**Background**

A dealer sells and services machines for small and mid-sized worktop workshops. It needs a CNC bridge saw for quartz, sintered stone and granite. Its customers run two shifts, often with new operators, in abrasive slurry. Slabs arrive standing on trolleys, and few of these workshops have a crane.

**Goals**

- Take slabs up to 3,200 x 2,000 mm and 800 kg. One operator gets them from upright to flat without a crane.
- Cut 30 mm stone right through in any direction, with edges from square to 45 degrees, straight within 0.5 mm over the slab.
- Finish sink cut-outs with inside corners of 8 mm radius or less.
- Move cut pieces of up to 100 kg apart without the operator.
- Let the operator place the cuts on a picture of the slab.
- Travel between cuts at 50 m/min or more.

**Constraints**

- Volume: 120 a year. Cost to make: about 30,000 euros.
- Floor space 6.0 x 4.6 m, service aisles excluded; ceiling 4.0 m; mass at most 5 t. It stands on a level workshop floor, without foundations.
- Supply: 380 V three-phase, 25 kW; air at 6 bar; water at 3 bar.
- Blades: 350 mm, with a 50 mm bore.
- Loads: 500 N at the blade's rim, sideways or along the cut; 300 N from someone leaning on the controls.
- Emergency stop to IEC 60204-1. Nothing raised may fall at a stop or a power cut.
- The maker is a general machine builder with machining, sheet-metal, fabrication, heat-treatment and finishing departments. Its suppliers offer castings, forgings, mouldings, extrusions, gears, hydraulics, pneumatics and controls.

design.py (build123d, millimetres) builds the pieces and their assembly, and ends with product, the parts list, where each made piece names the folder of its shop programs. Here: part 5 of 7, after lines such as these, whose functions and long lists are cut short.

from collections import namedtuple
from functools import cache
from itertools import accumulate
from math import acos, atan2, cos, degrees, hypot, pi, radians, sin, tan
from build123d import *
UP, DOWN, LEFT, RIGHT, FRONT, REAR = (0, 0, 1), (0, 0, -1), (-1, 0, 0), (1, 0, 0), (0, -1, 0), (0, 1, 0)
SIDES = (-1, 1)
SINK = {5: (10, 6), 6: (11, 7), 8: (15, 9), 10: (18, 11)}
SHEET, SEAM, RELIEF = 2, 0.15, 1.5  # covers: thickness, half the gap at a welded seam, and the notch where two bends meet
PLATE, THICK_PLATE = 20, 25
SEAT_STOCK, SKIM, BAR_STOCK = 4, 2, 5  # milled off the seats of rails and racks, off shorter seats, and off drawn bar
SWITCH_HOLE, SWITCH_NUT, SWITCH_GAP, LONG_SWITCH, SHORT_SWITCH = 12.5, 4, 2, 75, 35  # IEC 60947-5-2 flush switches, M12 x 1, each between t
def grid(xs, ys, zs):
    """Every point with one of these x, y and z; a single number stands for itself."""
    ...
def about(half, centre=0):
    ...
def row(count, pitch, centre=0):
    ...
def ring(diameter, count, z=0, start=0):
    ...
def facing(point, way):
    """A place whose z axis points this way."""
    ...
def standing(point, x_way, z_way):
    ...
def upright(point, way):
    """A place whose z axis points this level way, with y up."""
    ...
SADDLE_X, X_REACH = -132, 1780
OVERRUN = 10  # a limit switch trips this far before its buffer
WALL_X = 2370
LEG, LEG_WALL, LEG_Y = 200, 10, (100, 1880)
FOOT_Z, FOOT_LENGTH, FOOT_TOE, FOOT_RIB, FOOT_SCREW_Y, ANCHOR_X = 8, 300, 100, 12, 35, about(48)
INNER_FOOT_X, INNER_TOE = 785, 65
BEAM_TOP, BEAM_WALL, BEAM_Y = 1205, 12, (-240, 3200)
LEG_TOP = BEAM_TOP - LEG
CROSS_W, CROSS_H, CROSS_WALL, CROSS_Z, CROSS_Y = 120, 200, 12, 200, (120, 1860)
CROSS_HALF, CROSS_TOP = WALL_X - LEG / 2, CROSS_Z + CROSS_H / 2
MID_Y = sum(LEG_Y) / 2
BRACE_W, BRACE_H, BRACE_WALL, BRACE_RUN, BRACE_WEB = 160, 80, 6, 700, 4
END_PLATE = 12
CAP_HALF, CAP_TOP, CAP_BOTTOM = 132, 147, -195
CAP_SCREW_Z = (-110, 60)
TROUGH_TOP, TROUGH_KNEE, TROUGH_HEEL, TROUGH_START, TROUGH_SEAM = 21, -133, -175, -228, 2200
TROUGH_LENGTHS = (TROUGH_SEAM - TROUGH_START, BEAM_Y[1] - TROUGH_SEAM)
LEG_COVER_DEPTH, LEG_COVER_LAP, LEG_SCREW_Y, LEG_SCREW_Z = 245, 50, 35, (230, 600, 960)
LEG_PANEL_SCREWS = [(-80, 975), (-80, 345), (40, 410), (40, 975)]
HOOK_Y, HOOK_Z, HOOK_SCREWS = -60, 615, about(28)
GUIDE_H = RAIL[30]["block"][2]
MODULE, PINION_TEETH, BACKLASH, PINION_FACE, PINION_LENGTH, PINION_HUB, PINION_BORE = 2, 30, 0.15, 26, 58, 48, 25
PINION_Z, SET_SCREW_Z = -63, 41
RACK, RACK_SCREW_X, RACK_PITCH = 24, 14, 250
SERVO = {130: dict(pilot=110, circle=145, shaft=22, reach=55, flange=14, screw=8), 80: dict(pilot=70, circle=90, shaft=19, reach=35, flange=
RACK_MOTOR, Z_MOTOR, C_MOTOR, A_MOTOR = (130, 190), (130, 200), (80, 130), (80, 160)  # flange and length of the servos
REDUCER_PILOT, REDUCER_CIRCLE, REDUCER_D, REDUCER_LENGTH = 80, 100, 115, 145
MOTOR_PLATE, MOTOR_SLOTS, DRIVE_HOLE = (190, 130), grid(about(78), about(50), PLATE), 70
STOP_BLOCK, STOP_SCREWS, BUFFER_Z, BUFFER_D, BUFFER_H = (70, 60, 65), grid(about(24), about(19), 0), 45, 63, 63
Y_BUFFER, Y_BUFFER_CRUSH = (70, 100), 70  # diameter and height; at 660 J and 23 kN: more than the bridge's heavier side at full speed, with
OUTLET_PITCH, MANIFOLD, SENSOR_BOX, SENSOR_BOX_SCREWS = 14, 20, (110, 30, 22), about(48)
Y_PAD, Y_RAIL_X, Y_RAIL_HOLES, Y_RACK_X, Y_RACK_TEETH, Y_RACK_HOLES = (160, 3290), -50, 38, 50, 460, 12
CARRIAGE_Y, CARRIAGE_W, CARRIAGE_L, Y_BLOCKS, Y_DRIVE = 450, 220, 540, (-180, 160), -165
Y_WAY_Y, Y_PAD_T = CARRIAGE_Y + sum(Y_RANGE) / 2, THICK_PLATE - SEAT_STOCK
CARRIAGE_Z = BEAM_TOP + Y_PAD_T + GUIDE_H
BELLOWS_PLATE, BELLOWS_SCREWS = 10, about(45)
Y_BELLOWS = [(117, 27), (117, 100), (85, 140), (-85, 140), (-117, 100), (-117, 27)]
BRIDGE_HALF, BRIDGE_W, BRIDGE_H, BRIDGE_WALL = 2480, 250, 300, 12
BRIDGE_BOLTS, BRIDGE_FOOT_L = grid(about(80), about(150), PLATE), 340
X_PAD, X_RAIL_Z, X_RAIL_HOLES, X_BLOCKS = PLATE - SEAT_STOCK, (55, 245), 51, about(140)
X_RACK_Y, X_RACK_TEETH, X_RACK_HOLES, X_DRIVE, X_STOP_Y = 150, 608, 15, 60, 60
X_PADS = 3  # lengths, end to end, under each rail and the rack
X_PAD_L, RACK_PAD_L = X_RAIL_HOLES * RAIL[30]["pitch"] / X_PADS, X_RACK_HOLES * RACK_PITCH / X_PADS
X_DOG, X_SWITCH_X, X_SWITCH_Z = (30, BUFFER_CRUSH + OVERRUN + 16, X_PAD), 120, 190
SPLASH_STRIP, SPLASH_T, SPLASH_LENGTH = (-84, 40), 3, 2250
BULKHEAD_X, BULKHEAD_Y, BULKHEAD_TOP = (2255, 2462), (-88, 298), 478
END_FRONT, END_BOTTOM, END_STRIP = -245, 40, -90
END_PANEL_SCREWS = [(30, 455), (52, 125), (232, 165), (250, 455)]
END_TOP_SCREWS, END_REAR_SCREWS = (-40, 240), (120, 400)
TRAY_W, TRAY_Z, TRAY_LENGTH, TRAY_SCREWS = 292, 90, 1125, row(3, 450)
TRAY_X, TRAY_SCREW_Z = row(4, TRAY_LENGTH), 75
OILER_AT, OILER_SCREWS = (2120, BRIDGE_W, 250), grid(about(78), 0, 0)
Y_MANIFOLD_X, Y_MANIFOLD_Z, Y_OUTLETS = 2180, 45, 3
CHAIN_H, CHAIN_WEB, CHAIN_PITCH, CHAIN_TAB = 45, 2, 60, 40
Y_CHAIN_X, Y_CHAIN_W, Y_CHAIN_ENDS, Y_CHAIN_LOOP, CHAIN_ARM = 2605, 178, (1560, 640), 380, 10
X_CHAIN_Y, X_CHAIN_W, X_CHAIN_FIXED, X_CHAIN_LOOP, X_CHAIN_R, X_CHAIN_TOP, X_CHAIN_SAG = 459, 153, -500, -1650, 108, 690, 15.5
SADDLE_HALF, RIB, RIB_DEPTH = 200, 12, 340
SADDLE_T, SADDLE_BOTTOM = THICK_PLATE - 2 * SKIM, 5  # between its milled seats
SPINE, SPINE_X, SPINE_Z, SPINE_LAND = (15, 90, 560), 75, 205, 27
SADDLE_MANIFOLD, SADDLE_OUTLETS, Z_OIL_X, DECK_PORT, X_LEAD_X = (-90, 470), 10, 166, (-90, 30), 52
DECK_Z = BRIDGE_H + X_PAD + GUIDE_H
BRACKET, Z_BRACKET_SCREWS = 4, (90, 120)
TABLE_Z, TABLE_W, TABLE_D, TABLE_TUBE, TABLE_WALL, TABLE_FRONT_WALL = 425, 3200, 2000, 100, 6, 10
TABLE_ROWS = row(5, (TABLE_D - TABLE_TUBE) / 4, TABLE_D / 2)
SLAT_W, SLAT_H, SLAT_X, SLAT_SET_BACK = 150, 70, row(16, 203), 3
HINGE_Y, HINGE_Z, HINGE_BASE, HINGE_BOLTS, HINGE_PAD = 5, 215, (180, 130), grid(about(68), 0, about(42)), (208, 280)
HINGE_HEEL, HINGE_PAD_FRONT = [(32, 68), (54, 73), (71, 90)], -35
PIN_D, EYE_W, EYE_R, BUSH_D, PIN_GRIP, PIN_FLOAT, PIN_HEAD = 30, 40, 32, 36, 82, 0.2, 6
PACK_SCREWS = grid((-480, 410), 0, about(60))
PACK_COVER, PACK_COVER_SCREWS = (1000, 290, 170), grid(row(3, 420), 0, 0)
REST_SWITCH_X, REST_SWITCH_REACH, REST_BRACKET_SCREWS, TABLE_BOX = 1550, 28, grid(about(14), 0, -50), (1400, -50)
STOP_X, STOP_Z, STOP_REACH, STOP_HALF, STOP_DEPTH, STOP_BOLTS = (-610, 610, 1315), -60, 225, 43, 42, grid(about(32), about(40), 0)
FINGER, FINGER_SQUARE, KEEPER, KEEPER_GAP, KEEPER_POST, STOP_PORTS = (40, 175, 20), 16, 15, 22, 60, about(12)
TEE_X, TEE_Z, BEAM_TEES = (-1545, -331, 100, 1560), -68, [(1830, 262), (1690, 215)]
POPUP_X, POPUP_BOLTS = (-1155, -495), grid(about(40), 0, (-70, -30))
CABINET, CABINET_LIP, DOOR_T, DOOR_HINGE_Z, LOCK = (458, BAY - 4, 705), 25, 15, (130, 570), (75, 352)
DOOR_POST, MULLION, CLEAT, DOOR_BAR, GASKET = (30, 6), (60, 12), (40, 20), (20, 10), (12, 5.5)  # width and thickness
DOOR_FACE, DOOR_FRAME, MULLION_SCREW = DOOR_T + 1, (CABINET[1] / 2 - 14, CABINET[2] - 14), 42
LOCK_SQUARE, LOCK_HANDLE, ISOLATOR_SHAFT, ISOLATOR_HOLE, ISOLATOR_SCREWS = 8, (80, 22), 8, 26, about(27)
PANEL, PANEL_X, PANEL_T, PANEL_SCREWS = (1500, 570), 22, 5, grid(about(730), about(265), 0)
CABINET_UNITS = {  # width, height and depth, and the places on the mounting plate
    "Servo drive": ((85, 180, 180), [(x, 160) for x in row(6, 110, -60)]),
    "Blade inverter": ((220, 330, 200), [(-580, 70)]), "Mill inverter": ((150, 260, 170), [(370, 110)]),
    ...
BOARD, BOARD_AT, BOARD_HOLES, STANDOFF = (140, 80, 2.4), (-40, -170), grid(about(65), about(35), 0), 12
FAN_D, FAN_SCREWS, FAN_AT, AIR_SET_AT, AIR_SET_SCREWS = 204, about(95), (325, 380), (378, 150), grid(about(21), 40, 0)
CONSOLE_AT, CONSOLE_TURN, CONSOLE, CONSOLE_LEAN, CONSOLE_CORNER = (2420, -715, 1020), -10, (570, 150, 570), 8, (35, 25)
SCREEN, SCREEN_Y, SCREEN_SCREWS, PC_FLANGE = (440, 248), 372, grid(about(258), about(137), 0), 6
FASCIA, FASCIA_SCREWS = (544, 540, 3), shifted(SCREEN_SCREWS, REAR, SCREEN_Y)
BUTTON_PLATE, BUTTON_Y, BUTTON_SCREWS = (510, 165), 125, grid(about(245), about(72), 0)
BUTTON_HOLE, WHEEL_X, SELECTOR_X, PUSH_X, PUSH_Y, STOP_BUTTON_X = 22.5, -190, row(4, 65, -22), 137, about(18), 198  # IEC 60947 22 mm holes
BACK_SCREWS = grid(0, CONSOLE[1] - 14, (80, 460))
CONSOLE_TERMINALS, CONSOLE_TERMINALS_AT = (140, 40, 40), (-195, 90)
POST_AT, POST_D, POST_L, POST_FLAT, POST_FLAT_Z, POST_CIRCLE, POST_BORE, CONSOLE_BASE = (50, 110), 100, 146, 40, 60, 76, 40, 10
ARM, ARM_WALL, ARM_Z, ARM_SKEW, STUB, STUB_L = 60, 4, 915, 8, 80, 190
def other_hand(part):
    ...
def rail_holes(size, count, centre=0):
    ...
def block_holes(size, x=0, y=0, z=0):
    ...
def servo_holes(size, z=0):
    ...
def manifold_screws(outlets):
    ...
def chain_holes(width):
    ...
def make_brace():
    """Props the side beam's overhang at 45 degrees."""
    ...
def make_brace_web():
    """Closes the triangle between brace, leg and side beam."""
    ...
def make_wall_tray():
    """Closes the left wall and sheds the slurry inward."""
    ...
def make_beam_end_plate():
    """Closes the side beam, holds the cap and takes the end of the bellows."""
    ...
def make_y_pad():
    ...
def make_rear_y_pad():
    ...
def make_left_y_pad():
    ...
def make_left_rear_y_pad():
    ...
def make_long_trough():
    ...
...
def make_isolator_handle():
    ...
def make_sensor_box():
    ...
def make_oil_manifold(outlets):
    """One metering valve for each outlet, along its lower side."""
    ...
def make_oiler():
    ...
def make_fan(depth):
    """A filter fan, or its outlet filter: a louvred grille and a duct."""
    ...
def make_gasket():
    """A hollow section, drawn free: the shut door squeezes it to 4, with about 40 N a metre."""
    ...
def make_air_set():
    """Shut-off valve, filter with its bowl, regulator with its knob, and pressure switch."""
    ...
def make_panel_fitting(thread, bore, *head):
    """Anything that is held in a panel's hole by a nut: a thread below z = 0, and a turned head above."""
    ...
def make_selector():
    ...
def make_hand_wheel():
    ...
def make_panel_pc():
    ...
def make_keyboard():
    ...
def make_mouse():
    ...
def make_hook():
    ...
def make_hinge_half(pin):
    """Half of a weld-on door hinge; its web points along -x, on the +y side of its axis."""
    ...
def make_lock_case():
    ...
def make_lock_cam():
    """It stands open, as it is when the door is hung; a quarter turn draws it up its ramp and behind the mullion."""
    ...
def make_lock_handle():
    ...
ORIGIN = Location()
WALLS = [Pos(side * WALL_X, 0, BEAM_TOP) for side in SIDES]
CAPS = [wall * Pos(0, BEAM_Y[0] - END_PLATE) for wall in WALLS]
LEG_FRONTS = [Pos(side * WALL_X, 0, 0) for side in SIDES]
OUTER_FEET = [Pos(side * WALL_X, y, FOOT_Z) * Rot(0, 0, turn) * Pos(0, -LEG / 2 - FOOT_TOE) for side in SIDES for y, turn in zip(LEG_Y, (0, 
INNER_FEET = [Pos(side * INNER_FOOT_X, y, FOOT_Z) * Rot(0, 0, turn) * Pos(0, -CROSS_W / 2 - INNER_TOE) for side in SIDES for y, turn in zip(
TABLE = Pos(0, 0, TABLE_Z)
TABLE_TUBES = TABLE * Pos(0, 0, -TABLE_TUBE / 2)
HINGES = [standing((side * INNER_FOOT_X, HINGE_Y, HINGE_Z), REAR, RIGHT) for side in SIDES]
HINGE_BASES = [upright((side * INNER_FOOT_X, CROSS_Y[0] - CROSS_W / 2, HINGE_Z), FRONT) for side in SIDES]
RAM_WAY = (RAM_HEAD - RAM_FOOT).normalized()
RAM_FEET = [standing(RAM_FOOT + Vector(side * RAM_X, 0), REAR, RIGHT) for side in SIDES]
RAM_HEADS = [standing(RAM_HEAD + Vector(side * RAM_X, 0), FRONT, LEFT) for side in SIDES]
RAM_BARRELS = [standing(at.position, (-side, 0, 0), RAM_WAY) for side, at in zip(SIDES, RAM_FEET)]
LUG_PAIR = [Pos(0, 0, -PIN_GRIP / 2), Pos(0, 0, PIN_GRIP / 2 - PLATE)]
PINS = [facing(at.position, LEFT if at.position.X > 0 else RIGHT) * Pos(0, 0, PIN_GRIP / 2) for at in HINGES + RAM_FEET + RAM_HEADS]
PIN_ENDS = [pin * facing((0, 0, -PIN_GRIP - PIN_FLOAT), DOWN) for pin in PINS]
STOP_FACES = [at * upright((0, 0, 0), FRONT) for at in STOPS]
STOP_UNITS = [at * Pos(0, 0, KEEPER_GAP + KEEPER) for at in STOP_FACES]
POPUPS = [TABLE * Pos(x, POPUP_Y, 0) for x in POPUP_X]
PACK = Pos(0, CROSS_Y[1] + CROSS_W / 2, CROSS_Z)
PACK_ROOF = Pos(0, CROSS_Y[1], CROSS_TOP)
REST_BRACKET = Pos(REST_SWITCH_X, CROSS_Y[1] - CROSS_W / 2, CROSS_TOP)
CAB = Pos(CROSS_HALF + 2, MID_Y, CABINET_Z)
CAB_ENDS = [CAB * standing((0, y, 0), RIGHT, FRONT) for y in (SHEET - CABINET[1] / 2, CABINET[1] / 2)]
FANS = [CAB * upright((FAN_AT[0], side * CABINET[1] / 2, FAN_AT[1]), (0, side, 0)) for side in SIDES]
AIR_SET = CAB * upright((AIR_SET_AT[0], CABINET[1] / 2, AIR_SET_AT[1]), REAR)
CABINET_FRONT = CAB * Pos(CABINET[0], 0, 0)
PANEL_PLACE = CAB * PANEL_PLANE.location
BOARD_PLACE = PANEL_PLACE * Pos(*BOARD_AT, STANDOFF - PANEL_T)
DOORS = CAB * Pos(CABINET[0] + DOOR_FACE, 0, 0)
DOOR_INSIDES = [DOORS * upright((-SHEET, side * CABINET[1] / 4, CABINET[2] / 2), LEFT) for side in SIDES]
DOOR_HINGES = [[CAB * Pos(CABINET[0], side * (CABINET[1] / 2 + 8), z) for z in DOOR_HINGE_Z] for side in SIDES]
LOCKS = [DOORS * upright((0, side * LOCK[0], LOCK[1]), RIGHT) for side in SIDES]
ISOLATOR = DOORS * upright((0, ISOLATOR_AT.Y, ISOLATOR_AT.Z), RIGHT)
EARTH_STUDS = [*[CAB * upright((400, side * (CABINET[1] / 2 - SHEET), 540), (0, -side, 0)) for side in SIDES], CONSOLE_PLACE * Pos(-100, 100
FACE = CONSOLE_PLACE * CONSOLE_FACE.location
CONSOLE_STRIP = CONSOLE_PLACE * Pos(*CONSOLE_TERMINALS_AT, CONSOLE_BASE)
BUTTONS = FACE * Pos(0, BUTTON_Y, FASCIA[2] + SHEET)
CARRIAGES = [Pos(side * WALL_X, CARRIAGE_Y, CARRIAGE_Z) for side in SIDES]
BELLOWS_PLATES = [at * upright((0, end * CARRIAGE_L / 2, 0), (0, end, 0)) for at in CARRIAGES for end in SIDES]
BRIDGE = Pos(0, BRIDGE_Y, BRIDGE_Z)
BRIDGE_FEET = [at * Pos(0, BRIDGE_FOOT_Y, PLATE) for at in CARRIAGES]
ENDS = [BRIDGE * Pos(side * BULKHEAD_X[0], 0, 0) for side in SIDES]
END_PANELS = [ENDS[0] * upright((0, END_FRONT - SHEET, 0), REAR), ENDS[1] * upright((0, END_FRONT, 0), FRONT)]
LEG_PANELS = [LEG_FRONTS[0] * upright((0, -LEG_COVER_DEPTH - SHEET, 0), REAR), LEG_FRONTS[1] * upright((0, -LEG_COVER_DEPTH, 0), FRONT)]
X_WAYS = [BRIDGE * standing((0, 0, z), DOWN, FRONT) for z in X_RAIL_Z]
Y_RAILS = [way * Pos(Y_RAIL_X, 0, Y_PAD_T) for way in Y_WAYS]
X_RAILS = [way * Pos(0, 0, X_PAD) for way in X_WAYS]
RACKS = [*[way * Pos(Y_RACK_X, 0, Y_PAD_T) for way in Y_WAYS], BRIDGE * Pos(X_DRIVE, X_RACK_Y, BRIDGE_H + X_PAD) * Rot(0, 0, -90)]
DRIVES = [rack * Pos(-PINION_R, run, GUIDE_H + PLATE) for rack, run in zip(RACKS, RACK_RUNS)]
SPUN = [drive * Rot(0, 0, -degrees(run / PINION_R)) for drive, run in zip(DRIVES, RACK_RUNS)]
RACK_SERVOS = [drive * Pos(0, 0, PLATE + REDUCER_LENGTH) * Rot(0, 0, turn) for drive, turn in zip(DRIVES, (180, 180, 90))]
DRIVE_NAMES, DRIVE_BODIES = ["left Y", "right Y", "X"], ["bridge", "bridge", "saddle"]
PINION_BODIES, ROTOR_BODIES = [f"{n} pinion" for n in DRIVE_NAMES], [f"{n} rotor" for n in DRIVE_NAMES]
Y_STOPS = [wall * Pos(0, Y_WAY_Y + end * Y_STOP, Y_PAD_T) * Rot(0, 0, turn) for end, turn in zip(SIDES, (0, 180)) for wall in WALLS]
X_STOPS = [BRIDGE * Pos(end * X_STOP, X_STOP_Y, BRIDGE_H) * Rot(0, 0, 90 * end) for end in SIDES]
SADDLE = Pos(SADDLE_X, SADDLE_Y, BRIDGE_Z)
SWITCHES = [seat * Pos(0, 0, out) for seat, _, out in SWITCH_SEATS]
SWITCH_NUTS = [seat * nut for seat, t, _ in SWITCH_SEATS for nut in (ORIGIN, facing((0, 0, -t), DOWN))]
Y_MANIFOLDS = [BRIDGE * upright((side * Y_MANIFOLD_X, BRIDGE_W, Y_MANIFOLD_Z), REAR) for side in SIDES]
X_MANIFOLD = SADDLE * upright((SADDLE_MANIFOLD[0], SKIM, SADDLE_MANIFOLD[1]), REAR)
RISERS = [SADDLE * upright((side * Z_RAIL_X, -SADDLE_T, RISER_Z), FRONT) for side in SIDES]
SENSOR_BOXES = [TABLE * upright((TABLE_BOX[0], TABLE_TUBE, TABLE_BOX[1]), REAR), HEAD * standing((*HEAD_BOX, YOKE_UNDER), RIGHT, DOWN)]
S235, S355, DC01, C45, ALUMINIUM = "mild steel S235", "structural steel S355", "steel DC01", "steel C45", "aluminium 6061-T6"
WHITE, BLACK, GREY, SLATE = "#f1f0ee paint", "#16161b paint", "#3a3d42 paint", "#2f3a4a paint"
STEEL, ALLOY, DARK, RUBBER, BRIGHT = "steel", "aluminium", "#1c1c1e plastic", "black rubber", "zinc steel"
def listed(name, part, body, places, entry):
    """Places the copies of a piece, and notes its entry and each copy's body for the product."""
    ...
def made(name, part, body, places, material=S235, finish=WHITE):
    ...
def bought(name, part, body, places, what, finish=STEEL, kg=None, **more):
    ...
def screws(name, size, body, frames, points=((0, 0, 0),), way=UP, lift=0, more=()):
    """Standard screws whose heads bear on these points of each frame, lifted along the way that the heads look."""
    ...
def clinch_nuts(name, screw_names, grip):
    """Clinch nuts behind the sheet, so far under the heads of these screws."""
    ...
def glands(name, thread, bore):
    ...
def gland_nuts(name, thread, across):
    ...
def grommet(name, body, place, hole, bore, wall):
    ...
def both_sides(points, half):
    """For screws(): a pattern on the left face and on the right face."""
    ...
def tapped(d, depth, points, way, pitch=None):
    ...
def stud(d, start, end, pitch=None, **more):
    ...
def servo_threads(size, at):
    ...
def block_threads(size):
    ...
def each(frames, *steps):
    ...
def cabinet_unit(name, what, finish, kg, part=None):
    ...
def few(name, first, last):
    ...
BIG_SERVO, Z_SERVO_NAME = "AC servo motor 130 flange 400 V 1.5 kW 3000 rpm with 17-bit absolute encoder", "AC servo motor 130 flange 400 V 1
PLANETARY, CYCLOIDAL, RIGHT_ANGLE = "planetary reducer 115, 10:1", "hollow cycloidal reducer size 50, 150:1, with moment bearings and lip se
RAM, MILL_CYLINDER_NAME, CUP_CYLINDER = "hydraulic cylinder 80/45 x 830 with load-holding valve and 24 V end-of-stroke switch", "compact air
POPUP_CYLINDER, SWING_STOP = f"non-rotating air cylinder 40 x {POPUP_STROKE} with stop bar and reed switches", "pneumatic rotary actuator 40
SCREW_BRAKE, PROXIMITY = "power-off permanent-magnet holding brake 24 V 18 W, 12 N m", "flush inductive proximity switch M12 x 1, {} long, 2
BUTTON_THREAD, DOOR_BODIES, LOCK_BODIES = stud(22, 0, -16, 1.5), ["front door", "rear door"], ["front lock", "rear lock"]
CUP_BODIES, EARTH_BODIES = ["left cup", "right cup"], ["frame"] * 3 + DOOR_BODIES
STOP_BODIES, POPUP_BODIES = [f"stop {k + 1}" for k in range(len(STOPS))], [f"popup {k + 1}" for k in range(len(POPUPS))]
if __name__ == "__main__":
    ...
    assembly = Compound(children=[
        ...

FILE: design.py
        *made("Brace", make_brace(), "frame", each(LEG_FRONTS, standing((0, LEG_Y[1] + LEG / 2, LEG_TOP - BRACE_RUN), (0, 1, 1), (0, -1, 1)))),  # Brace
        *made("Brace web", make_brace_web(), "frame", each(LEG_FRONTS, upright((-BRACE_WEB / 2, LEG_Y[1] + LEG / 2, LEG_TOP), RIGHT))),  # Brace web
        *made("Beam end plate", make_beam_end_plate(), "frame", each(WALLS, upright((0, BEAM_Y[0], 0), FRONT), upright((0, BEAM_Y[1], 0), REAR))),  # Beam end plate
        *made("Wall tray", make_wall_tray(), "frame", Pos(-WALL_X, MID_Y, CROSS_TOP), DC01),  # Wall tray
        *made("Left Y pad", make_left_y_pad(), "frame", WALLS[0] * Pos(0, Y_WAY_Y)),  # Left Y pad
        *made("Y pad", make_y_pad(), "frame", WALLS[1] * Pos(0, Y_WAY_Y)),  # Y pad
        *made("Left rear Y pad", make_left_rear_y_pad(), "frame", WALLS[0] * Pos(0, Y_WAY_Y)),  # Left rear Y pad
        *made("Rear Y pad", make_rear_y_pad(), "frame", WALLS[1] * Pos(0, Y_WAY_Y)),  # Rear Y pad
        *made("Long trough", make_long_trough(), "frame", each(WALLS, *[Pos(0, TROUGH_START + TROUGH_LENGTHS[0] / 2) * Rot(0, 0, turn) for turn in (0, 180)]), DC01),  # Long trough
        *made("Short trough", make_short_trough(), "frame", each(WALLS, *[Pos(0, BEAM_Y[1] - TROUGH_LENGTHS[1] / 2) * Rot(0, 0, turn) for turn in (0, 180)]), DC01),  # Short trough
        *made("Ram lug", make_ram_lug(), ["frame", "table"], each(RAM_FEET + RAM_HEADS, *LUG_PAIR)),  # Ram lug
        *made("Console stub", make_console_stub(), "frame", Pos(WALL_X + LEG / 2, LEG_Y[0], ARM_Z)),  # Console stub
        *grommet("Stub bush", "frame", facing((WALL_X + LEG / 2 + STUB_PORT, LEG_Y[0] + STUB / 2, ARM_Z), REAR), 25, 15, STUB),  # Stub bush
        *made("Console arm", make_console_arm(), "frame", POST_PLACE * Pos(0, POST_FLAT, ARM_Z - POST_PLACE.position.Z) * Rot(0, 0, 90)),  # Console arm
        *made("Console post", make_console_post(), "frame", POST_PLACE),  # Console post
        *bought("Levelling screw", hex_bolt(20, 60, 30, 12.5), "frame", each(OUTER_FEET + INNER_FEET, Pos(0, FOOT_SCREW_Y, 60 - FOOT_Z)), "ISO4017 M20x60", BRIGHT),  # Levelling screw
        *bought("Levelling nut", hex_nut(20, 30, 18), "frame", each(OUTER_FEET + INNER_FEET, Pos(0, FOOT_SCREW_Y, PLATE)), "ISO4032 M20", BRIGHT),  # Levelling nut
        # ---- covers of the walls
        *made("Left leg cover", make_left_leg_cover(), "frame", LEG_FRONTS[0], DC01),  # Left leg cover
        *made("Right leg cover", make_right_leg_cover(), "frame", LEG_FRONTS[1], DC01),  # Right leg cover
        *screws("Leg cover screw", "ISO7380 M5x10", "frame", LEG_FRONTS, **both_sides(grid(0, LEG_SCREW_Y, LEG_SCREW_Z), LEG / 2 + SHEET)),  # Leg cover screw
        *made("Leg panel", make_leg_panel(), "frame", LEG_PANELS, DC01, BLACK),  # Leg panel
        *screws("Leg panel screw", "ISO7380 M4x6", "frame", ORIGIN, [(side * (WALL_X + x), -LEG_COVER_DEPTH, z) for side in SIDES for x, z in LEG_PANEL_SCREWS], FRONT, SHEET),  # Leg panel screw
        *clinch_nuts("Leg panel nut", "Leg panel screw", 2 * SHEET),  # Leg panel nut
        *bought("Hook", make_hook(), "frame", upright((CROSS_HALF - SHEET, HOOK_Y, HOOK_Z), LEFT), "hose hook", DARK, 0.05),  # Hook
        *screws("Hook screw", "ISO7380 M4x8", "frame", Pos(CROSS_HALF - SHEET, HOOK_Y, HOOK_Z), grid(0, 0, HOOK_SCREWS), LEFT, 4),  # Hook screw
        *clinch_nuts("Hook nut", "Hook screw", 4 + SHEET),  # Hook nut
        *made("Cap shell", make_cap_shell(), "frame", CAPS, DC01),  # Cap shell
        *made("Cap cheek", make_cap_cheek(), "frame", CAPS, DC01),  # Cap cheek
        *made("Cap nose", make_cap_nose(), "frame", CAPS, DC01),  # Cap nose
        *screws("Cap screw", "ISO7380 M5x10", "frame", CAPS, **both_sides(grid(0, END_PLATE / 2, CAP_SCREW_Z), CAP_HALF)),  # Cap screw
        *made("Cap panel", make_cap_panel(), "frame", each(CAPS, CAP_FRONT.location), DC01, BLACK),  # Cap panel
        *screws("Cap panel screw", "ISO7380 M4x6", "frame", each(CAPS, CAP_FRONT.location), CAP_PANEL_SCREWS, UP, SHEET),  # Cap panel screw
        *clinch_nuts("Cap panel nut", "Cap panel screw", 2 * SHEET),  # Cap panel nut
        *bought("Edge trim", make_edge_trim(), "frame", each(WALLS, *[Pos(0, (TROUGH_START + BEAM_Y[1]) / 2) * Rot(0, 0, turn) for turn in (0, 180)]), "clip-on PVC edge trim 30 x 5", "#1457d6 plastic", 0.7, flexible=True),  # Edge trim
        # ---- cabinet
        *made("Cabinet shell", make_cabinet_shell(), "frame", CAB, DC01),  # Cabinet shell
        *made("Cabinet front end", make_cabinet_front_end(), "frame", CAB_ENDS[0], DC01),  # Cabinet front end
        *made("Cabinet rear end", make_cabinet_rear_end(), "frame", CAB_ENDS[1], DC01),  # Cabinet rear end
        *made("Door post", make_door_post(), "frame", [CABINET_FRONT * Pos(0, y) for y in about((CABINET[1] - DOOR_POST[0]) / 2 - SHEET)]),  # Door post
        *made("Cleat", make_cleat(), "frame", [CABINET_FRONT * Pos(-MULLION[1], 0, z) * Rot(turn, 0, 0) for z, turn in ((0, 0), (CABINET[2], 180))]),  # Cleat
        *made("Mullion", make_mullion(), "frame", CABINET_FRONT),  # Mullion
        *screws("Mullion screw", "ISO4762 M6x12", "frame", CABINET_FRONT, MULLION_SCREWS, RIGHT, -SINK[6][1]),  # Mullion screw
        *made("Panel rail", make_panel_rail(), "frame", [PANEL_PLACE * Pos(x, 0, SHEET - PANEL_X - PANEL_T) for x in sorted({p[0] for p in PANEL_SCREWS})]),  # Panel rail
        *made("Mounting plate", make_mounting_plate(), "frame", PANEL_PLACE, S235, BRIGHT),  # Mounting plate
        *screws("Mounting plate screw", "ISO4762 M6x16", "frame", PANEL_PLACE, PANEL_SCREWS),  # Mounting plate screw
        *cabinet_unit("Servo drive", "servo drive 400 V 1.5 kW, 15 A peak, with STO, braking resistor and dynamic brake", DARK, 2),  # Servo drive
        *cabinet_unit("Blade inverter", "inverter 380 V 15 kW 32 A with STO, braking chopper, heat sink and fan", "#4a4f55 plastic", 9),  # Blade inverter
        *cabinet_unit("Mill inverter", "inverter 380 V 5.5 kW 13 A with STO, heat sink and fan", "#4a4f55 plastic", 4),  # Mill inverter
        *cabinet_unit("Braking resistor", "aluminium-clad braking resistor 32 ohm, 500 W, 20 kJ a stop", ALLOY, 1.6),  # Braking resistor
        *cabinet_unit("Motion controller", "motion controller 24 V 15 W with 48 inputs and 32 outputs", "#2d5b8c plastic", 1),  # Motion controller
        *cabinet_unit("Power supply", "power supply 400 V to 24 V 10 A 240 W", ALLOY, 1.3),  # Power supply
        *cabinet_unit("Safety relay", "two-channel safety relay 24 V with instant contacts and contacts delayed by 2 s", "#e8c21a plastic", 0.3),  # Safety relay
        *cabinet_unit("Contactor", "contactor 400 V 80 A, 24 V coil, with mirror contact", "#d8d8d4 plastic", 1),  # Contactor
        *cabinet_unit("Main breaker", "isolating circuit breaker 400 V 80 A, 3 poles, with 300 mA type B residual-current trip and door shaft", "#d8d8d4 plastic", 2, make_main_breaker()),  # Main breaker
        *cabinet_unit("Branch breakers", "miniature circuit breakers 400 V, 3 poles each: 40 A, 20 A, 25 A, 10 A and 4 A", "#d8d8d4 plastic", 1.4),  # Branch breakers
        *cabinet_unit("Pump starter", "motor starter 400 V 4 to 6.3 A with short-circuit and overload trip, 24 V coil", "#d8d8d4 plastic", 0.7),  # Pump starter
        *cabinet_unit("Terminal block", "terminal strip 400 V with earth bar", "#8d9094 plastic", 0.8),  # Terminal block
        *cabinet_unit("Table valves", "pneumatic valve island 24 V, 2 valves of 2 W", ALLOY, 0.6),  # Table valves
        *screws("Unit screw", "ISO4762 M5x8", "frame", PANEL_PLACE, [p for size, places in CABINET_UNITS.values() for at in places for p in unit_ears(size, at)], UP, 3),  # Unit screw
        *bought("Standoff", sleeve(3, 4.2, STANDOFF), "frame", [PANEL_PLACE * Pos(x, y, -PANEL_T) for x, y, _ in board_holes()], f"STANDOFF M3x{STANDOFF}", BRIGHT),  # Standoff
        *made("Valve board", make_valve_board(), "frame", BOARD_PLACE, "FR4", "green"),  # Valve board
        *screws("Board screw", "ISO7380 M3x8", "frame", BOARD_PLACE, BOARD_HOLES, UP, BOARD[2]),  # Board screw
        *bought("Air filter", make_fan(15), "frame", FANS[0], "inlet filter with grille, 200 mm", "#d8d8d4 plastic", 0.4),  # Air filter
        *bought("Cabinet fan", make_fan(60), "frame", FANS[1], "filter fan 24 V 55 W, 200 mm, 400 m3/h through its filters", "#d8d8d4 plastic", 1.8),  # Cabinet fan
        *screws("Fan screw", "ISO7380 M4x10", "frame", FANS, grid(FAN_SCREWS, FAN_SCREWS, 6)),  # Fan screw
        *clinch_nuts("Fan nut", "Fan screw", 6 + SHEET),  # Fan nut
        *glands("Hose gland", 16, 10),  # Hose gland
        *glands("Cable gland", 25, 16),  # Cable gland
        *glands("Mains gland", 40, 30),  # Mains gland
        *gland_nuts("Hose gland nut", 16, 22),  # Hose gland nut
        *gland_nuts("Cable gland nut", 25, 32),  # Cable gland nut
        *gland_nuts("Mains gland nut", 40, 50),  # Mains gland nut
        *bought("Air set", make_air_set(), "frame", AIR_SET, "air filter regulator G1/4, 6 bar, with shut-off valve and 24 V pressure switch", ALLOY, 0.4),  # Air set
        *screws("Air set screw", "ISO7380 M4x8", "frame", AIR_SET, AIR_SET_SCREWS, UP, 3),  # Air set screw
        *clinch_nuts("Air set nut", "Air set screw", 3 + SHEET),  # Air set nut
        *made("Front door", make_front_door(), "front door", DOORS * Rot(0, 0, 180), DC01),  # Front door
        *made("Rear door", make_rear_door(), "rear door", DOORS, DC01),  # Rear door
        *made("Door stile", make_door_stile(), DOOR_BODIES, each(DOOR_INSIDES, *[Pos(x, 0) for x in about((DOOR_FRAME[0] - DOOR_BAR[0]) / 2)])),  # Door stile
        *made("Door rail", make_door_rail(), DOOR_BODIES, each(DOOR_INSIDES, *[Pos(0, y) for y in about((DOOR_FRAME[1] - DOOR_BAR[0]) / 2)])),  # Door rail
        *bought("Gasket", make_gasket(), DOOR_BODIES, each(DOOR_INSIDES, Pos(0, 0, DOOR_BAR[1])), f"self-adhesive hollow EPDM foam gasket {GASKET[0]} x {GASKET[1]}", "black foam", 0.1, material="foam"),  # Gasket
        *bought("Earth stud", make_earth_stud(), EARTH_BODIES, EARTH_STUDS, "weld-on earthing stud M6", "copper", material=S235, threads=stud(6, 2, 9)),  # Earth stud
        *listed("Earth nut", hex_nut(6, 10, 5.2), EARTH_BODIES, each(EARTH_STUDS, Pos(0, 0, 2)), {"bought": "ISO4032 M6"}),  # Earth nut
        *bought("Front hinge pin", make_hinge_half(True), "frame", DOOR_HINGES[0], "weld-on lift-off hinge 80, left hand, pin half", WHITE, material=S235),  # Front hinge pin
        *bought("Front hinge socket", make_hinge_half(False), "front door", each(DOOR_HINGES[0], Rot(0, 180, 0)), "weld-on lift-off hinge 80, left hand, socket half", WHITE, material=S235),  # Front hinge socket
        *bought("Rear hinge pin", other_hand(make_hinge_half(True)), "frame", each(DOOR_HINGES[1], Rot(0, 0, 180)), "weld-on lift-off hinge 80, right hand, pin half", WHITE, material=S235),  # Rear hinge pin
        *bought("Rear hinge socket", other_hand(make_hinge_half(False)), "rear door", each(DOOR_HINGES[1], Rot(180, 0, 0)), "weld-on lift-off hinge 80, right hand, socket half", WHITE, material=S235),  # Rear hinge socket
        *bought("Lock case", make_lock_case(), DOOR_BODIES, LOCKS, "quarter-turn cabinet lock", DARK, 0.05, threads=tapped(4, 5, grid(0, about(20), -SHEET), UP)),  # Lock case
        *bought("Lock cam", make_lock_cam(), LOCK_BODIES, each(LOCKS, Rot(0, 0, 90)), "quarter-turn cabinet lock", DARK, 0.05, threads=tapped(4, 10, [(0, 0, 14)], UP)),  # Lock cam
        *screws("Lock screw", "ISO7380 M4x6", DOOR_BODIES, LOCKS, grid(0, about(20), 0)),  # Lock screw
        *bought("Lock handle", make_lock_handle(), LOCK_BODIES, each(LOCKS, Rot(0, 0, 90)), "T-handle 80 for an 8 mm square", DARK, 0.03),  # Lock handle
        *screws("Lock handle screw", "ISO7380 M4x12", LOCK_BODIES, LOCKS, lift=LOCK_HANDLE[1] - 4),  # Lock handle screw
        *bought("Isolator handle", make_isolator_handle(), "rear door", ISOLATOR, "door-interlocking rotary handle, IP65, lockable in off", "#e0283c plastic", 0.15),  # Isolator handle
        *screws("Isolator screw", "ISO7380 M4x10", "rear door", ISOLATOR, grid(0, ISOLATOR_SCREWS, 4)),  # Isolator screw
        *clinch_nuts("Isolator nut", "Isolator screw", 4 + SHEET),  # Isolator nut
        # ---- console
        *made("Console tray", make_console_tray(), "frame", CONSOLE_PLACE, DC01),  # Console tray
        *made("Console shell", make_console_shell(), "frame", CONSOLE_PLACE, DC01),  # Console shell
        *made("Console base", make_console_base(), "frame", CONSOLE_PLACE),  # Console base
        *screws("Post screw", "ISO4762 M8x25", "frame", CONSOLE_PLACE, post_screws(), UP, CONSOLE_BASE),  # Post screw
        *bought("Console terminals", make_unit(CONSOLE_TERMINALS), "frame", CONSOLE_STRIP, "terminal strip 24 V, 24 ways", "#8d9094 plastic", 0.2),  # Console terminals
        *screws("Console terminal screw", "ISO4762 M5x10", "frame", CONSOLE_STRIP, unit_ears(CONSOLE_TERMINALS), UP, 3),  # Console terminal screw
        *bought("Panel PC", make_panel_pc(), "frame", FACE * Pos(0, SCREEN_Y, -SHEET), "industrial panel PC 24 V 60 W with 20 inch touch screen", "#a9dcf5 plastic", 5, threads=tapped(4, PC_FLANGE, SCREEN_SCREWS, UP)),  # Panel PC
        *screws("PC screw", "ISO7380 M4x12", "frame", FACE, FASCIA_SCREWS, UP, FASCIA[2]),  # PC screw
        *made("Fascia", make_fascia(), "frame", FACE, "acrylic", "#101014 plastic"),  # Fascia
        *made("Button plate", make_button_plate(), "frame", BUTTONS, DC01, "#23262e paint"),  # Button plate
        *screws("Button plate screw", "ISO7380 M4x10", "frame", BUTTONS, BUTTON_SCREWS),  # Button plate screw
        *clinch_nuts("Button plate nut", "Button plate screw", 2 * SHEET + FASCIA[2]),  # Button plate nut
        *bought("Hand wheel", make_hand_wheel(), "frame", BUTTONS * Pos(WHEEL_X, 0), "manual pulse generator 24 V", DARK, 0.15, threads=BUTTON_THREAD),  # Hand wheel
        *bought("Selector", make_selector(), "frame", [BUTTONS * Pos(x, 0) for x in SELECTOR_X], "selector switch 22 mm 24 V", "chrome", 0.05, threads=BUTTON_THREAD),  # Selector
        *bought("Start button", make_panel_fitting(22, 0, (15, 0), (15, 9), (11, 9), (11, 12)), "frame", BUTTONS * Pos(PUSH_X, PUSH_Y[1]), "push button 22 mm 24 V, green", "#1faa6b plastic", 0.04, threads=BUTTON_THREAD),  # Start button
        *bought("Hold button", make_panel_fitting(22, 0, (15, 0), (15, 9), (11, 9), (11, 12)), "frame", BUTTONS * Pos(PUSH_X, PUSH_Y[0]), "push button 22 mm 24 V, red", "#e0283c plastic", 0.04, threads=BUTTON_THREAD),  # Hold button
        *bought("Emergency stop", make_panel_fitting(22, 0, (15, 0), (15, 16), (24, 18), (24, 28), (17, 34)), "frame", BUTTONS * Pos(STOP_BUTTON_X, 0), "emergency stop button 22 mm 24 V, two channels", "#e0283c plastic", 0.07, threads=BUTTON_THREAD),  # Emergency stop
        *bought("Button nut", hex_nut(22, 27, 5), "frame", [BUTTONS * Pos(x, y, -SHEET - 5) for x, y, _ in button_places()], "ring nut M22 x 1.5", DARK, 0.003, threads=tapped(22, 5, [(0, 0, 5)], UP, 1.5)),  # Button nut
        *made("Console back", make_console_back(), "frame", CONSOLE_PLACE, DC01),  # Console back
        *screws("Console back screw", "ISO7380 M4x6", "frame", CONSOLE_PLACE, **both_sides(BACK_SCREWS, CONSOLE[0] / 2 + SHEET)),  # Console back screw
        *clinch_nuts("Console back nut", "Console back screw", 2 * SHEET),  # Console back nut
        *bought("Keyboard", make_keyboard(), "frame", CONSOLE_PLACE * Pos(-50, -92), "wireless keyboard", DARK, 0.5),  # Keyboard
        *bought("Mouse", make_mouse(), "frame", CONSOLE_PLACE * Pos(225, -92), "wireless mouse", DARK, 0.08),  # Mouse
        # ---- table, its hinges and its lift
        *made("Hinge base", make_hinge_base(), "frame", HINGE_BASES, S235, SLATE),  # Hinge base

        *made("Hinge ear", make_hinge_ear(), "frame", each(HINGES, *LUG_PAIR), S235, SLATE),  # Hinge ear
        *screws("Hinge bolt", "ISO4762 M12x35", "frame", HINGE_BASES, [(x, z, PLATE) for x, _, z in HINGE_BOLTS]),  # Hinge bolt
        *made("Table front", make_table_front(), "table", TABLE_TUBES * Pos(0, TABLE_ROWS[0])),  # Table front
        *made("Table rear", make_table_rear(), "table", TABLE_TUBES * Pos(0, TABLE_ROWS[4]) * Rot(0, 0, 180)),  # Table rear
        *made("Table side", make_table_side(), "table", [TABLE_TUBES * Pos(side * (TABLE_W - TABLE_TUBE) / 2, TABLE_D / 2) * Rot(0, 0, 90 * side) for side in SIDES]),  # Table side
        *made("Table joist", make_table_joist(), "table", [TABLE_TUBES * Pos(0, y) for y in TABLE_ROWS[1:4]]),  # Table joist
        *made("Table spacer", make_table_spacer(), "table", [TABLE_TUBES * Pos(side * INNER_FOOT_X, (a + b) / 2) * Rot(0, 0, 90) for side in SIDES for a, b in zip(TABLE_ROWS, TABLE_ROWS[1:])]),  # Table spacer
        *made("Hinge pad", make_hinge_pad(), "table", [TABLE * Pos(side * INNER_FOOT_X, HINGE_PAD_FRONT + HINGE_PAD[1] / 2, -TABLE_TUBE - PLATE) for side in SIDES]),  # Hinge pad
        *made("Hinge arm", make_hinge_arm(), "table", each(HINGES, Pos(0, 0, -EYE_W / 2)), S355, SLATE),  # Hinge arm
        *made("Hinge bush", make_hinge_bush(), "table", HINGES, "phosphor bronze", "bronze"),  # Hinge bush
        *made("Pin", make_pin(), ["frame", "frame", "table"], PINS, "stainless steel 304", "stainless steel"),  # Pin
        *bought("Pin washer", sleeve(13, 37, 3), ["frame", "frame", "table"], PIN_ENDS, "large washer DIN 9021, M12", BRIGHT),  # Pin washer
        *screws("Pin screw", "ISO4762 M12x20", ["frame", "frame", "table"], PIN_ENDS, lift=3),  # Pin screw
        *bought("Grease nipple", make_grease_nipple(), ["frame", "frame", "table"], each(PINS, Pos(0, 0, PIN_HEAD)), "grease nipple DIN 71412 A, M6 x 1, stainless", "stainless steel", threads=stud(6, 0, -5.5)),  # Grease nipple
        *made("Slat", make_slat(), "table", [TABLE * Pos(x, TABLE_D / 2) * Rot(0, 0, 180 * (x > 0)) for x in SLAT_X], "pine", "pine"),  # Slat
        *bought("Slat screw", hex_bolt(8, 140, 13, 5.5), "table", [TABLE * facing(p, DOWN) for p in grid(slat_screw_x(), TABLE_ROWS[1:4], -TABLE_TUBE)], "coach screw DIN 571, 8 x 140, stainless", "stainless steel", threads=stud(8, -56, -140, -3.6)),  # Slat screw
        *bought("Table rest", make_buffer(70, TABLE_Z - TABLE_TUBE - CROSS_TOP, 10), "frame", [Pos(side * INNER_FOOT_X, CROSS_Y[1], CROSS_TOP) for side in SIDES], "rubber-faced rest pad 70 x 25, M10", RUBBER, 0.2, threads=stud(10, 0, -12)),  # Table rest
        *bought("Ram barrel", make_ram_barrel(), "ram barrels", RAM_BARRELS, RAM, GREY, 19),  # Ram barrel
        *bought("Ram rod", make_ram_rod(), "ram rods", [standing(at.position, RIGHT, -RAM_WAY) for at in RAM_HEADS], RAM, "chrome", 14),  # Ram rod
        *bought("Power pack", make_power_pack(), "frame", PACK, "hydraulic power pack 380 V 2.2 kW, 100 bar, IP55, with 24 V valves", GREY, 32),  # Power pack
        *screws("Pack screw", "ISO4762 M10x20", "frame", PACK, PACK_SCREWS, REAR, 8),  # Pack screw
        *made("Pack cover", make_pack_cover(), "frame", PACK_ROOF, DC01),  # Pack cover
        *screws("Pack cover screw", "ISO7380 M6x12", "frame", PACK_ROOF, PACK_COVER_SCREWS, UP, SHEET),  # Pack cover screw
        *made("Switch bracket", make_switch_bracket(), "frame", REST_BRACKET),  # Switch bracket
        *screws("Switch bracket screw", "ISO4762 M6x14", "frame", REST_BRACKET, REST_BRACKET_SCREWS, FRONT, BRACKET),  # Switch bracket screw
        *bought("Sensor box", make_sensor_box(), ["table", "yoke"], SENSOR_BOXES, "sensor distributor box 24 V, IP67, 6 sockets M8", DARK, 0.1),  # Sensor box
        *screws("Sensor box screw", "ISO4762 M5x30", ["table", "yoke"], SENSOR_BOXES, grid(SENSOR_BOX_SCREWS, 0, SENSOR_BOX[2])),  # Sensor box screw
        *made("Keeper post", make_keeper_post(), "table", each(STOP_FACES, Pos(STOP_HALF - KEEPER_GAP / 2, 0), Pos(KEEPER_GAP / 2 - STOP_REACH, 0))),  # Keeper post
        *made("Stop keeper", make_stop_keeper(), "table", each(STOP_FACES, Pos(0, 0, KEEPER_GAP))),  # Stop keeper
        *bought("Stop body", make_stop_body(), "table", STOP_UNITS, SWING_STOP, "#e9e9e6 paint", 2.2),  # Stop body
        *bought("Stop shaft", make_stop_shaft(), STOP_BODIES, STOP_UNITS, SWING_STOP, "blackened steel", 0.3),  # Stop shaft
        *made("Stop finger", make_stop_finger(), STOP_BODIES, each(STOP_FACES, Pos(0, 0, (KEEPER_GAP - FINGER[2]) / 2)), S355),  # Stop finger
        *screws("Stop screw", "ISO4762 M6x50", "table", STOP_UNITS, STOP_BOLTS, UP, STOP_DEPTH),  # Stop screw
        *bought("Popup body", make_popup_body(), "table", POPUPS, POPUP_CYLINDER, "#e4e5e6 paint", 1.6),  # Popup body
        *bought("Popup rod", make_popup_rod(), POPUP_BODIES, POPUPS, POPUP_CYLINDER, ALLOY, 0.9),  # Popup rod
        *screws("Popup screw", "ISO4762 M6x20", "table", each(POPUPS, Pos(0, 28)), POPUP_BOLTS, FRONT),  # Popup screw
        *bought("Air tee", make_air_tee(), ["table", "table", "frame"], [*[TABLE * upright((x, 0, TEE_Z), FRONT) for x in TEE_X], *[upright((x, CROSS_Y[0] - CROSS_W / 2, z), FRONT) for x, z in BEAM_TEES]],
                "push-in connector for 8 mm hose, with M6 stud", "nickel", 0.02, threads=stud(6, 0, -6)),  # Air tee
        # ---- Y ways
        *bought("Y rail", make_rail(30, Y_RAIL_HOLES), "frame", Y_RAILS, "profile rail HGR30 x 3040", STEEL, 13.6),  # Y rail
        *screws("Y rail screw", "ISO4762 M8x25", "frame", Y_RAILS, grid(0, rail_holes(30, Y_RAIL_HOLES), 14)),  # Y rail screw
        *bought("Y rack", make_rack(Y_RACK_TEETH, Y_RACK_HOLES), "frame", RACKS[:2], f"hardened rack, module 2, 24 x 24, {Y_RACK_TEETH} teeth"),  # Y rack
        *screws("Y rack screw", "ISO4762 M6x30", "frame", RACKS[:2], grid(RACK_SCREW_X, row(Y_RACK_HOLES, RACK_PITCH), RACK - SINK[6][1])),  # Y rack screw
        *bought("Y block", make_guide_block(30), "bridge", [at * Pos(side * Y_RAIL_X, y, -GUIDE_H) for side, at in zip(SIDES, CARRIAGES) for y in Y_BLOCKS], "linear guide ball block HGH30CA", STEEL, 0.9, threads=block_threads(30)),  # Y block
        *made("Stop block", make_stop_block(), ["frame", "frame", "bridge"], Y_STOPS + X_STOPS, S235, "blackened steel"),  # Stop block
        *screws("Stop block screw", "ISO4762 M10x80", ["frame", "frame", "bridge"], Y_STOPS + X_STOPS, STOP_SCREWS, UP, STOP_BLOCK[2]),  # Stop block screw
        *bought("Y buffer", make_buffer(*Y_BUFFER, 10), "frame", each(Y_STOPS, facing((0, STOP_BLOCK[1] / 2, BUFFER_Z), REAR)), "cellular polyurethane buffer 70 x 100, 660 J, M10", RUBBER, 0.3, threads=stud(10, 0, -12)),  # Y buffer
        *bought("X buffer", make_buffer(BUFFER_D, BUFFER_H, 10), "bridge", each(X_STOPS, facing((0, STOP_BLOCK[1] / 2, BUFFER_Z), REAR)), "cellular polyurethane buffer 63 x 63, 340 J, M10", RUBBER, 0.15, threads=stud(10, 0, -12)),  # X buffer
        *bought("Home switch", make_switch(LONG_SWITCH), DRIVE_BODIES, SWITCHES[:3], PROXIMITY.format(LONG_SWITCH), "brass", 0.05, threads=stud(12, 0, -LONG_SWITCH, 1)),  # Home switch
        *bought("Short switch", make_switch(SHORT_SWITCH), ["saddle", "frame"], SWITCHES[3:], PROXIMITY.format(SHORT_SWITCH), "brass", 0.03, threads=stud(12, 0, -SHORT_SWITCH, 1)),  # Short switch
        *bought("Switch nut", hex_nut(12, 17, SWITCH_NUT), [*DRIVE_BODIES, "saddle", "frame"], SWITCH_NUTS, "sensor nut M12 x 1", "brass", 0.004, threads=tapped(12, SWITCH_NUT, [(0, 0, SWITCH_NUT)], UP, 1)),  # Switch nut
        *bought("Front Y bellows", make_bellows(Y_BELLOWS, 28, CARRIAGE_Y - CARRIAGE_L / 2 - BELLOWS_PLATE - BEAM_Y[0], 56), "bridge", each(WALLS, upright((0, BEAM_Y[0], 0), REAR)), "pleated way cover, front Y", RUBBER, 1.5, material="fabric"),  # Front Y bellows
        *bought("Rear Y bellows", make_bellows(Y_BELLOWS, 28, BEAM_Y[1] - CARRIAGE_Y - CARRIAGE_L / 2 - BELLOWS_PLATE, 50), "bridge", each(WALLS, upright((0, BEAM_Y[1], 0), FRONT)), "pleated way cover, rear Y", RUBBER, 1.5, material="fabric"),  # Rear Y bellows
        *bought("Y chain", make_y_chain(), "frame", standing((Y_CHAIN_X, 0, 0), REAR, RIGHT), "cable chain 35 x 170, R 135, with end brackets", DARK, 4, material="PA6-GF30"),  # Y chain
        *screws("Y chain screw", "ISO7380 M4x6", ["frame", "bridge"], [Pos(Y_CHAIN_X, y + CHAIN_TAB, z - CHAIN_H / 2) for y, z in zip(Y_CHAIN_ENDS, Y_CHAIN_Z)], grid(chain_holes(Y_CHAIN_W), 0, CHAIN_WEB)),  # Y chain screw
        *clinch_nuts("Y chain nut", few("Y chain screw", 1, 2), CHAIN_WEB + SHEET),  # Y chain nut
        # ---- bridge
        *made("Left carriage", make_left_carriage(), "bridge", CARRIAGES[0]),  # Left carriage
        *made("Right carriage", make_right_carriage(), "bridge", CARRIAGES[1]),  # Right carriage
        *screws("Y block screw", "ISO4762 M8x20", "bridge", [at * Pos(side * Y_RAIL_X, y) for side, at in zip(SIDES, CARRIAGES) for y in Y_BLOCKS], block_holes(30, z=PLATE - SINK[8][1])),  # Y block screw
        *made("Bellows plate", make_bellows_plate(), "bridge", BELLOWS_PLATES, S235, GREY),  # Bellows plate
        *screws("Bellows plate screw", "ISO7380 M6x20", "bridge", BELLOWS_PLATES, grid(BELLOWS_SCREWS, PLATE / 2, BELLOWS_PLATE)),  # Bellows plate screw
        *made("Bridge beam", make_bridge_beam(), "bridge", BRIDGE, S355),  # Bridge beam
        *made("Bridge foot", make_bridge_foot(), "bridge", BRIDGE_FEET),  # Bridge foot
        *made("Bulkhead", make_bulkhead(), "bridge", [BRIDGE * upright((side * (x + END_PLATE / 2) - END_PLATE / 2, 0, 0), RIGHT) for side in SIDES for x in BULKHEAD_X]),  # Bulkhead
        *made("X pad", make_x_pad(), "bridge", [way * Pos(0, y) for y in row(X_PADS, X_PAD_L) for way in X_WAYS]),  # X pad
        *made("Rack pad", make_rack_pad(), "bridge", [RACKS[2] * Pos(RACK_SCREW_X, y, -X_PAD) for y in row(X_PADS, RACK_PAD_L)]),  # Rack pad
        *made("Switch dog", make_switch_dog(), "bridge", [BRIDGE * standing((x, 0, X_SWITCH_Z), DOWN, FRONT) for x in about(X_REACH - OVERRUN + X_DOG[1] / 2, X_SWITCH_X)]),  # Switch dog
        *made("Splash strip", make_splash_strip(), "bridge", [BRIDGE * Pos(x, 0, 0) for x in about(SPLASH_LENGTH / 2)], S235, BLACK),  # Splash strip
        *made("Y chain arm", make_y_chain_arm(), "bridge", Pos(WALL_X + CARRIAGE_W / 2, Y_CHAIN_ENDS[1] + CHAIN_TAB, CARRIAGE_Z + PLATE)),  # Y chain arm
        *screws("Bridge bolt", "ISO4762 M12x35", "bridge", BRIDGE_FEET, BRIDGE_BOLTS),  # Bridge bolt
        *bought("X rail", make_rail(30, X_RAIL_HOLES), "bridge", X_RAILS, "profile rail HGR30 x 4080", STEEL, 18.2),  # X rail
        *screws("X rail screw", "ISO4762 M8x25", "bridge", X_RAILS, grid(0, rail_holes(30, X_RAIL_HOLES), 14)),  # X rail screw
        *bought("X rack", make_rack(X_RACK_TEETH, X_RACK_HOLES), "bridge", RACKS[2], f"hardened rack, module 2, 24 x 24, {X_RACK_TEETH} teeth"),  # X rack
        *screws("X rack screw", "ISO4762 M6x30", "bridge", RACKS[2], grid(RACK_SCREW_X, row(X_RACK_HOLES, RACK_PITCH), RACK - SINK[6][1])),  # X rack screw
        *made("Chain tray", make_chain_tray(), "bridge", BRIDGE * Pos(TRAY_X[1], BRIDGE_W, TRAY_Z), DC01, GREY),  # Chain tray
        *made("Cable tray", make_cable_tray(), "bridge", [BRIDGE * Pos(x, BRIDGE_W, TRAY_Z) for x in TRAY_X if x != TRAY_X[1]], DC01, GREY),  # Cable tray
        *screws("Tray screw", "ISO7380 M6x12", "bridge", BRIDGE, tray_screws(), REAR, SHEET),  # Tray screw
        *bought("Oiler", make_oiler(), "bridge", BRIDGE * Pos(OILER_AT), "central oiler 24 V 20 W with level switch", "#d9c27a plastic", 2),  # Oiler
        *screws("Oiler screw", "ISO7380 M6x12", "bridge", BRIDGE, oiler_screws(), REAR, 3),  # Oiler screw
        *bought("Oil manifold", make_oil_manifold(Y_OUTLETS), "bridge", Y_MANIFOLDS, f"oil metering manifold, {Y_OUTLETS} outlets", ALLOY, 0.1),  # Oil manifold
        *screws("Oil manifold screw", "ISO4762 M5x30", "bridge", Y_MANIFOLDS, manifold_screws(Y_OUTLETS), UP, MANIFOLD),  # Oil manifold screw
        *made("Left end cover", make_left_end_cover(), "bridge", ENDS[0], DC01),  # Left end cover
        *made("Right end cover", make_right_end_cover(), "bridge", ENDS[1], DC01),  # Right end cover
        *made("Left end lid", make_left_end_lid(), "bridge", ENDS[0], DC01),  # Left end lid
        *made("Right end lid", make_right_end_lid(), "bridge", ENDS[1], DC01),  # Right end lid
        *screws("End cover screw", "ISO7380 M5x10", "bridge", [BRIDGE * Pos(side * (BULKHEAD_X[0] + x), 0, 0) for side in SIDES for x in end_screw_x()], grid(0, END_TOP_SCREWS, BULKHEAD_TOP), UP, SHEET, [(grid(0, BULKHEAD_Y[1], END_REAR_SCREWS), REAR)]),  # End cover screw
        *made("End panel", make_end_panel(), "bridge", END_PANELS, DC01, BLACK),  # End panel
        *screws("End panel screw", "ISO7380 M4x6", "bridge", BRIDGE, [(side * (BULKHEAD_X[0] + x), END_FRONT, z) for side in SIDES for x, z in END_PANEL_SCREWS], FRONT, SHEET),  # End panel screw
        *clinch_nuts("End panel nut", "End panel screw", 2 * SHEET),  # End panel nut
        *bought("Left X bellows", make_x_bellows(BULKHEAD_X[0] + SADDLE_X - SADDLE_HALF, 84), "saddle", ENDS[0] * upright((0, 0, 0), RIGHT), "pleated way cover with PVC carriers, left X", RUBBER, 3, material="fabric"),  # Left X bellows
        *bought("Right X bellows", make_x_bellows(BULKHEAD_X[0] - SADDLE_X - SADDLE_HALF, 84), "saddle", BRIDGE * upright((SADDLE_X + SADDLE_HALF, 0, 0), RIGHT), "pleated way cover with PVC carriers, right X", RUBBER, 3, material="fabric"),  # Right X bellows
        *bought("X chain", make_x_chain(), "bridge", BRIDGE * upright((0, X_CHAIN_Y, 0), FRONT), "cable chain 35 x 145, R 110, with end brackets", DARK, 5, material="PA6-GF30"),  # X chain
        *screws("X chain screw", "ISO7380 M4x6", ["bridge", "saddle"], [BRIDGE * Pos(x + CHAIN_TAB, X_CHAIN_Y, z - CHAIN_H / 2) for x, z in ((X_CHAIN_FIXED, X_CHAIN_Z), (X_CHAIN_END, X_CHAIN_TOP))], grid(0, chain_holes(X_CHAIN_W), CHAIN_WEB)),  # X chain screw
        *clinch_nuts("X chain nut", few("X chain screw", 1, 2), CHAIN_WEB + SHEET),  # X chain nut
        # ---- the three rack drives
        *made("Motor plate", make_motor_plate(), DRIVE_BODIES, DRIVES, S235, GREY),  # Motor plate
        *listed("Motor plate washer", sleeve(10.5, 20, 2), DRIVE_BODIES, each(DRIVES, *[Pos(p) for p in MOTOR_SLOTS]), {"bought": "ISO7089 M10"}),  # Motor plate washer
        *screws("Motor plate screw", "ISO4762 M10x35", DRIVE_BODIES, DRIVES, MOTOR_SLOTS, UP, 2),  # Motor plate screw
        *bought("Reducer case", make_reducer_case(), DRIVE_BODIES, each(DRIVES, Pos(0, 0, PLATE)), PLANETARY, ALLOY, 5, threads=tapped(8, 18, ring(REDUCER_CIRCLE, 4, 0, 45), DOWN) + servo_threads(130, (0, 0, REDUCER_LENGTH))),  # Reducer case
        *bought("Reducer output", make_reducer_output(), PINION_BODIES, each(SPUN, Pos(0, 0, PLATE)), PLANETARY, STEEL, 2.2),  # Reducer output
        *bought("Reducer input", make_input_shaft(130, 18, 88), ROTOR_BODIES, RACK_SERVOS, PLANETARY, STEEL, 0.3),  # Reducer input
        *screws("Reducer screw", "ISO4762 M8x25", DRIVE_BODIES, DRIVES, ring(REDUCER_CIRCLE, 4, SINK[8][1], 45), DOWN),  # Reducer screw
        *made("Pinion", make_pinion(), PINION_BODIES, each(SPUN, Pos(0, 0, PINION_Z)), C45, STEEL),  # Pinion
        *bought("Pinion set screw", make_set_screw(), PINION_BODIES, each(SPUN, facing((0, PINION_BORE / 2 + 10, PINION_Z + SET_SCREW_Z), REAR)), "ISO4026 M6x10"),  # Pinion set screw
        *bought("Rack servo", make_servo_case(*RACK_MOTOR), DRIVE_BODIES, RACK_SERVOS, BIG_SERVO, BLACK, 6),  # Rack servo
        *bought("Rack servo rotor", make_servo_rotor(*RACK_MOTOR), ROTOR_BODIES, RACK_SERVOS, BIG_SERVO, STEEL, 2.4),  # Rack servo rotor
        *screws("Rack servo screw", "ISO4762 M8x30", DRIVE_BODIES, RACK_SERVOS, servo_holes(130, SERVO[130]["flange"])),  # Rack servo screw
        # ---- saddle, Z drive and mast
        *bought("X block", make_guide_block(30), "saddle", each(X_RAILS, *[Pos(0, SADDLE_X + x) for x in X_BLOCKS]), "linear guide ball block HGH30CA", STEEL, 0.9, threads=block_threads(30)),  # X block
        *made("Saddle plate", make_saddle_plate(), "saddle", SADDLE, S235, GREY),  # Saddle plate
        *made("Saddle rib", make_saddle_rib(), "saddle", [SADDLE * Pos(x, 0, 0) for x in (-SADDLE_HALF, SADDLE_HALF - RIB)], S235, GREY),  # Saddle rib
        *made("Saddle spine", make_saddle_spine(), "saddle", [SADDLE * Pos(x, -SADDLE_T - SKIM, SPINE_Z) for x in about(SPINE_X)], S235, GREY),  # Saddle spine
        *made("Deck", make_deck(), "saddle", SADDLE * Pos(0, 0, DECK_Z), S235, GREY),  # Deck
        *screws("X block screw", "ISO4762 M8x20", "saddle", SADDLE, x_block_holes(), FRONT, -SINK[8][1]),  # X block screw
        *bought("Saddle manifold", make_oil_manifold(SADDLE_OUTLETS), "saddle", X_MANIFOLD, f"oil metering manifold, {SADDLE_OUTLETS} outlets", ALLOY, 0.25),  # Saddle manifold
        *screws("Saddle manifold screw", "ISO4762 M5x30", "saddle", X_MANIFOLD, manifold_screws(SADDLE_OUTLETS), UP, MANIFOLD),  # Saddle manifold screw
        *made("Riser", make_riser(), "saddle", RISERS, S235, "blackened steel"),  # Riser
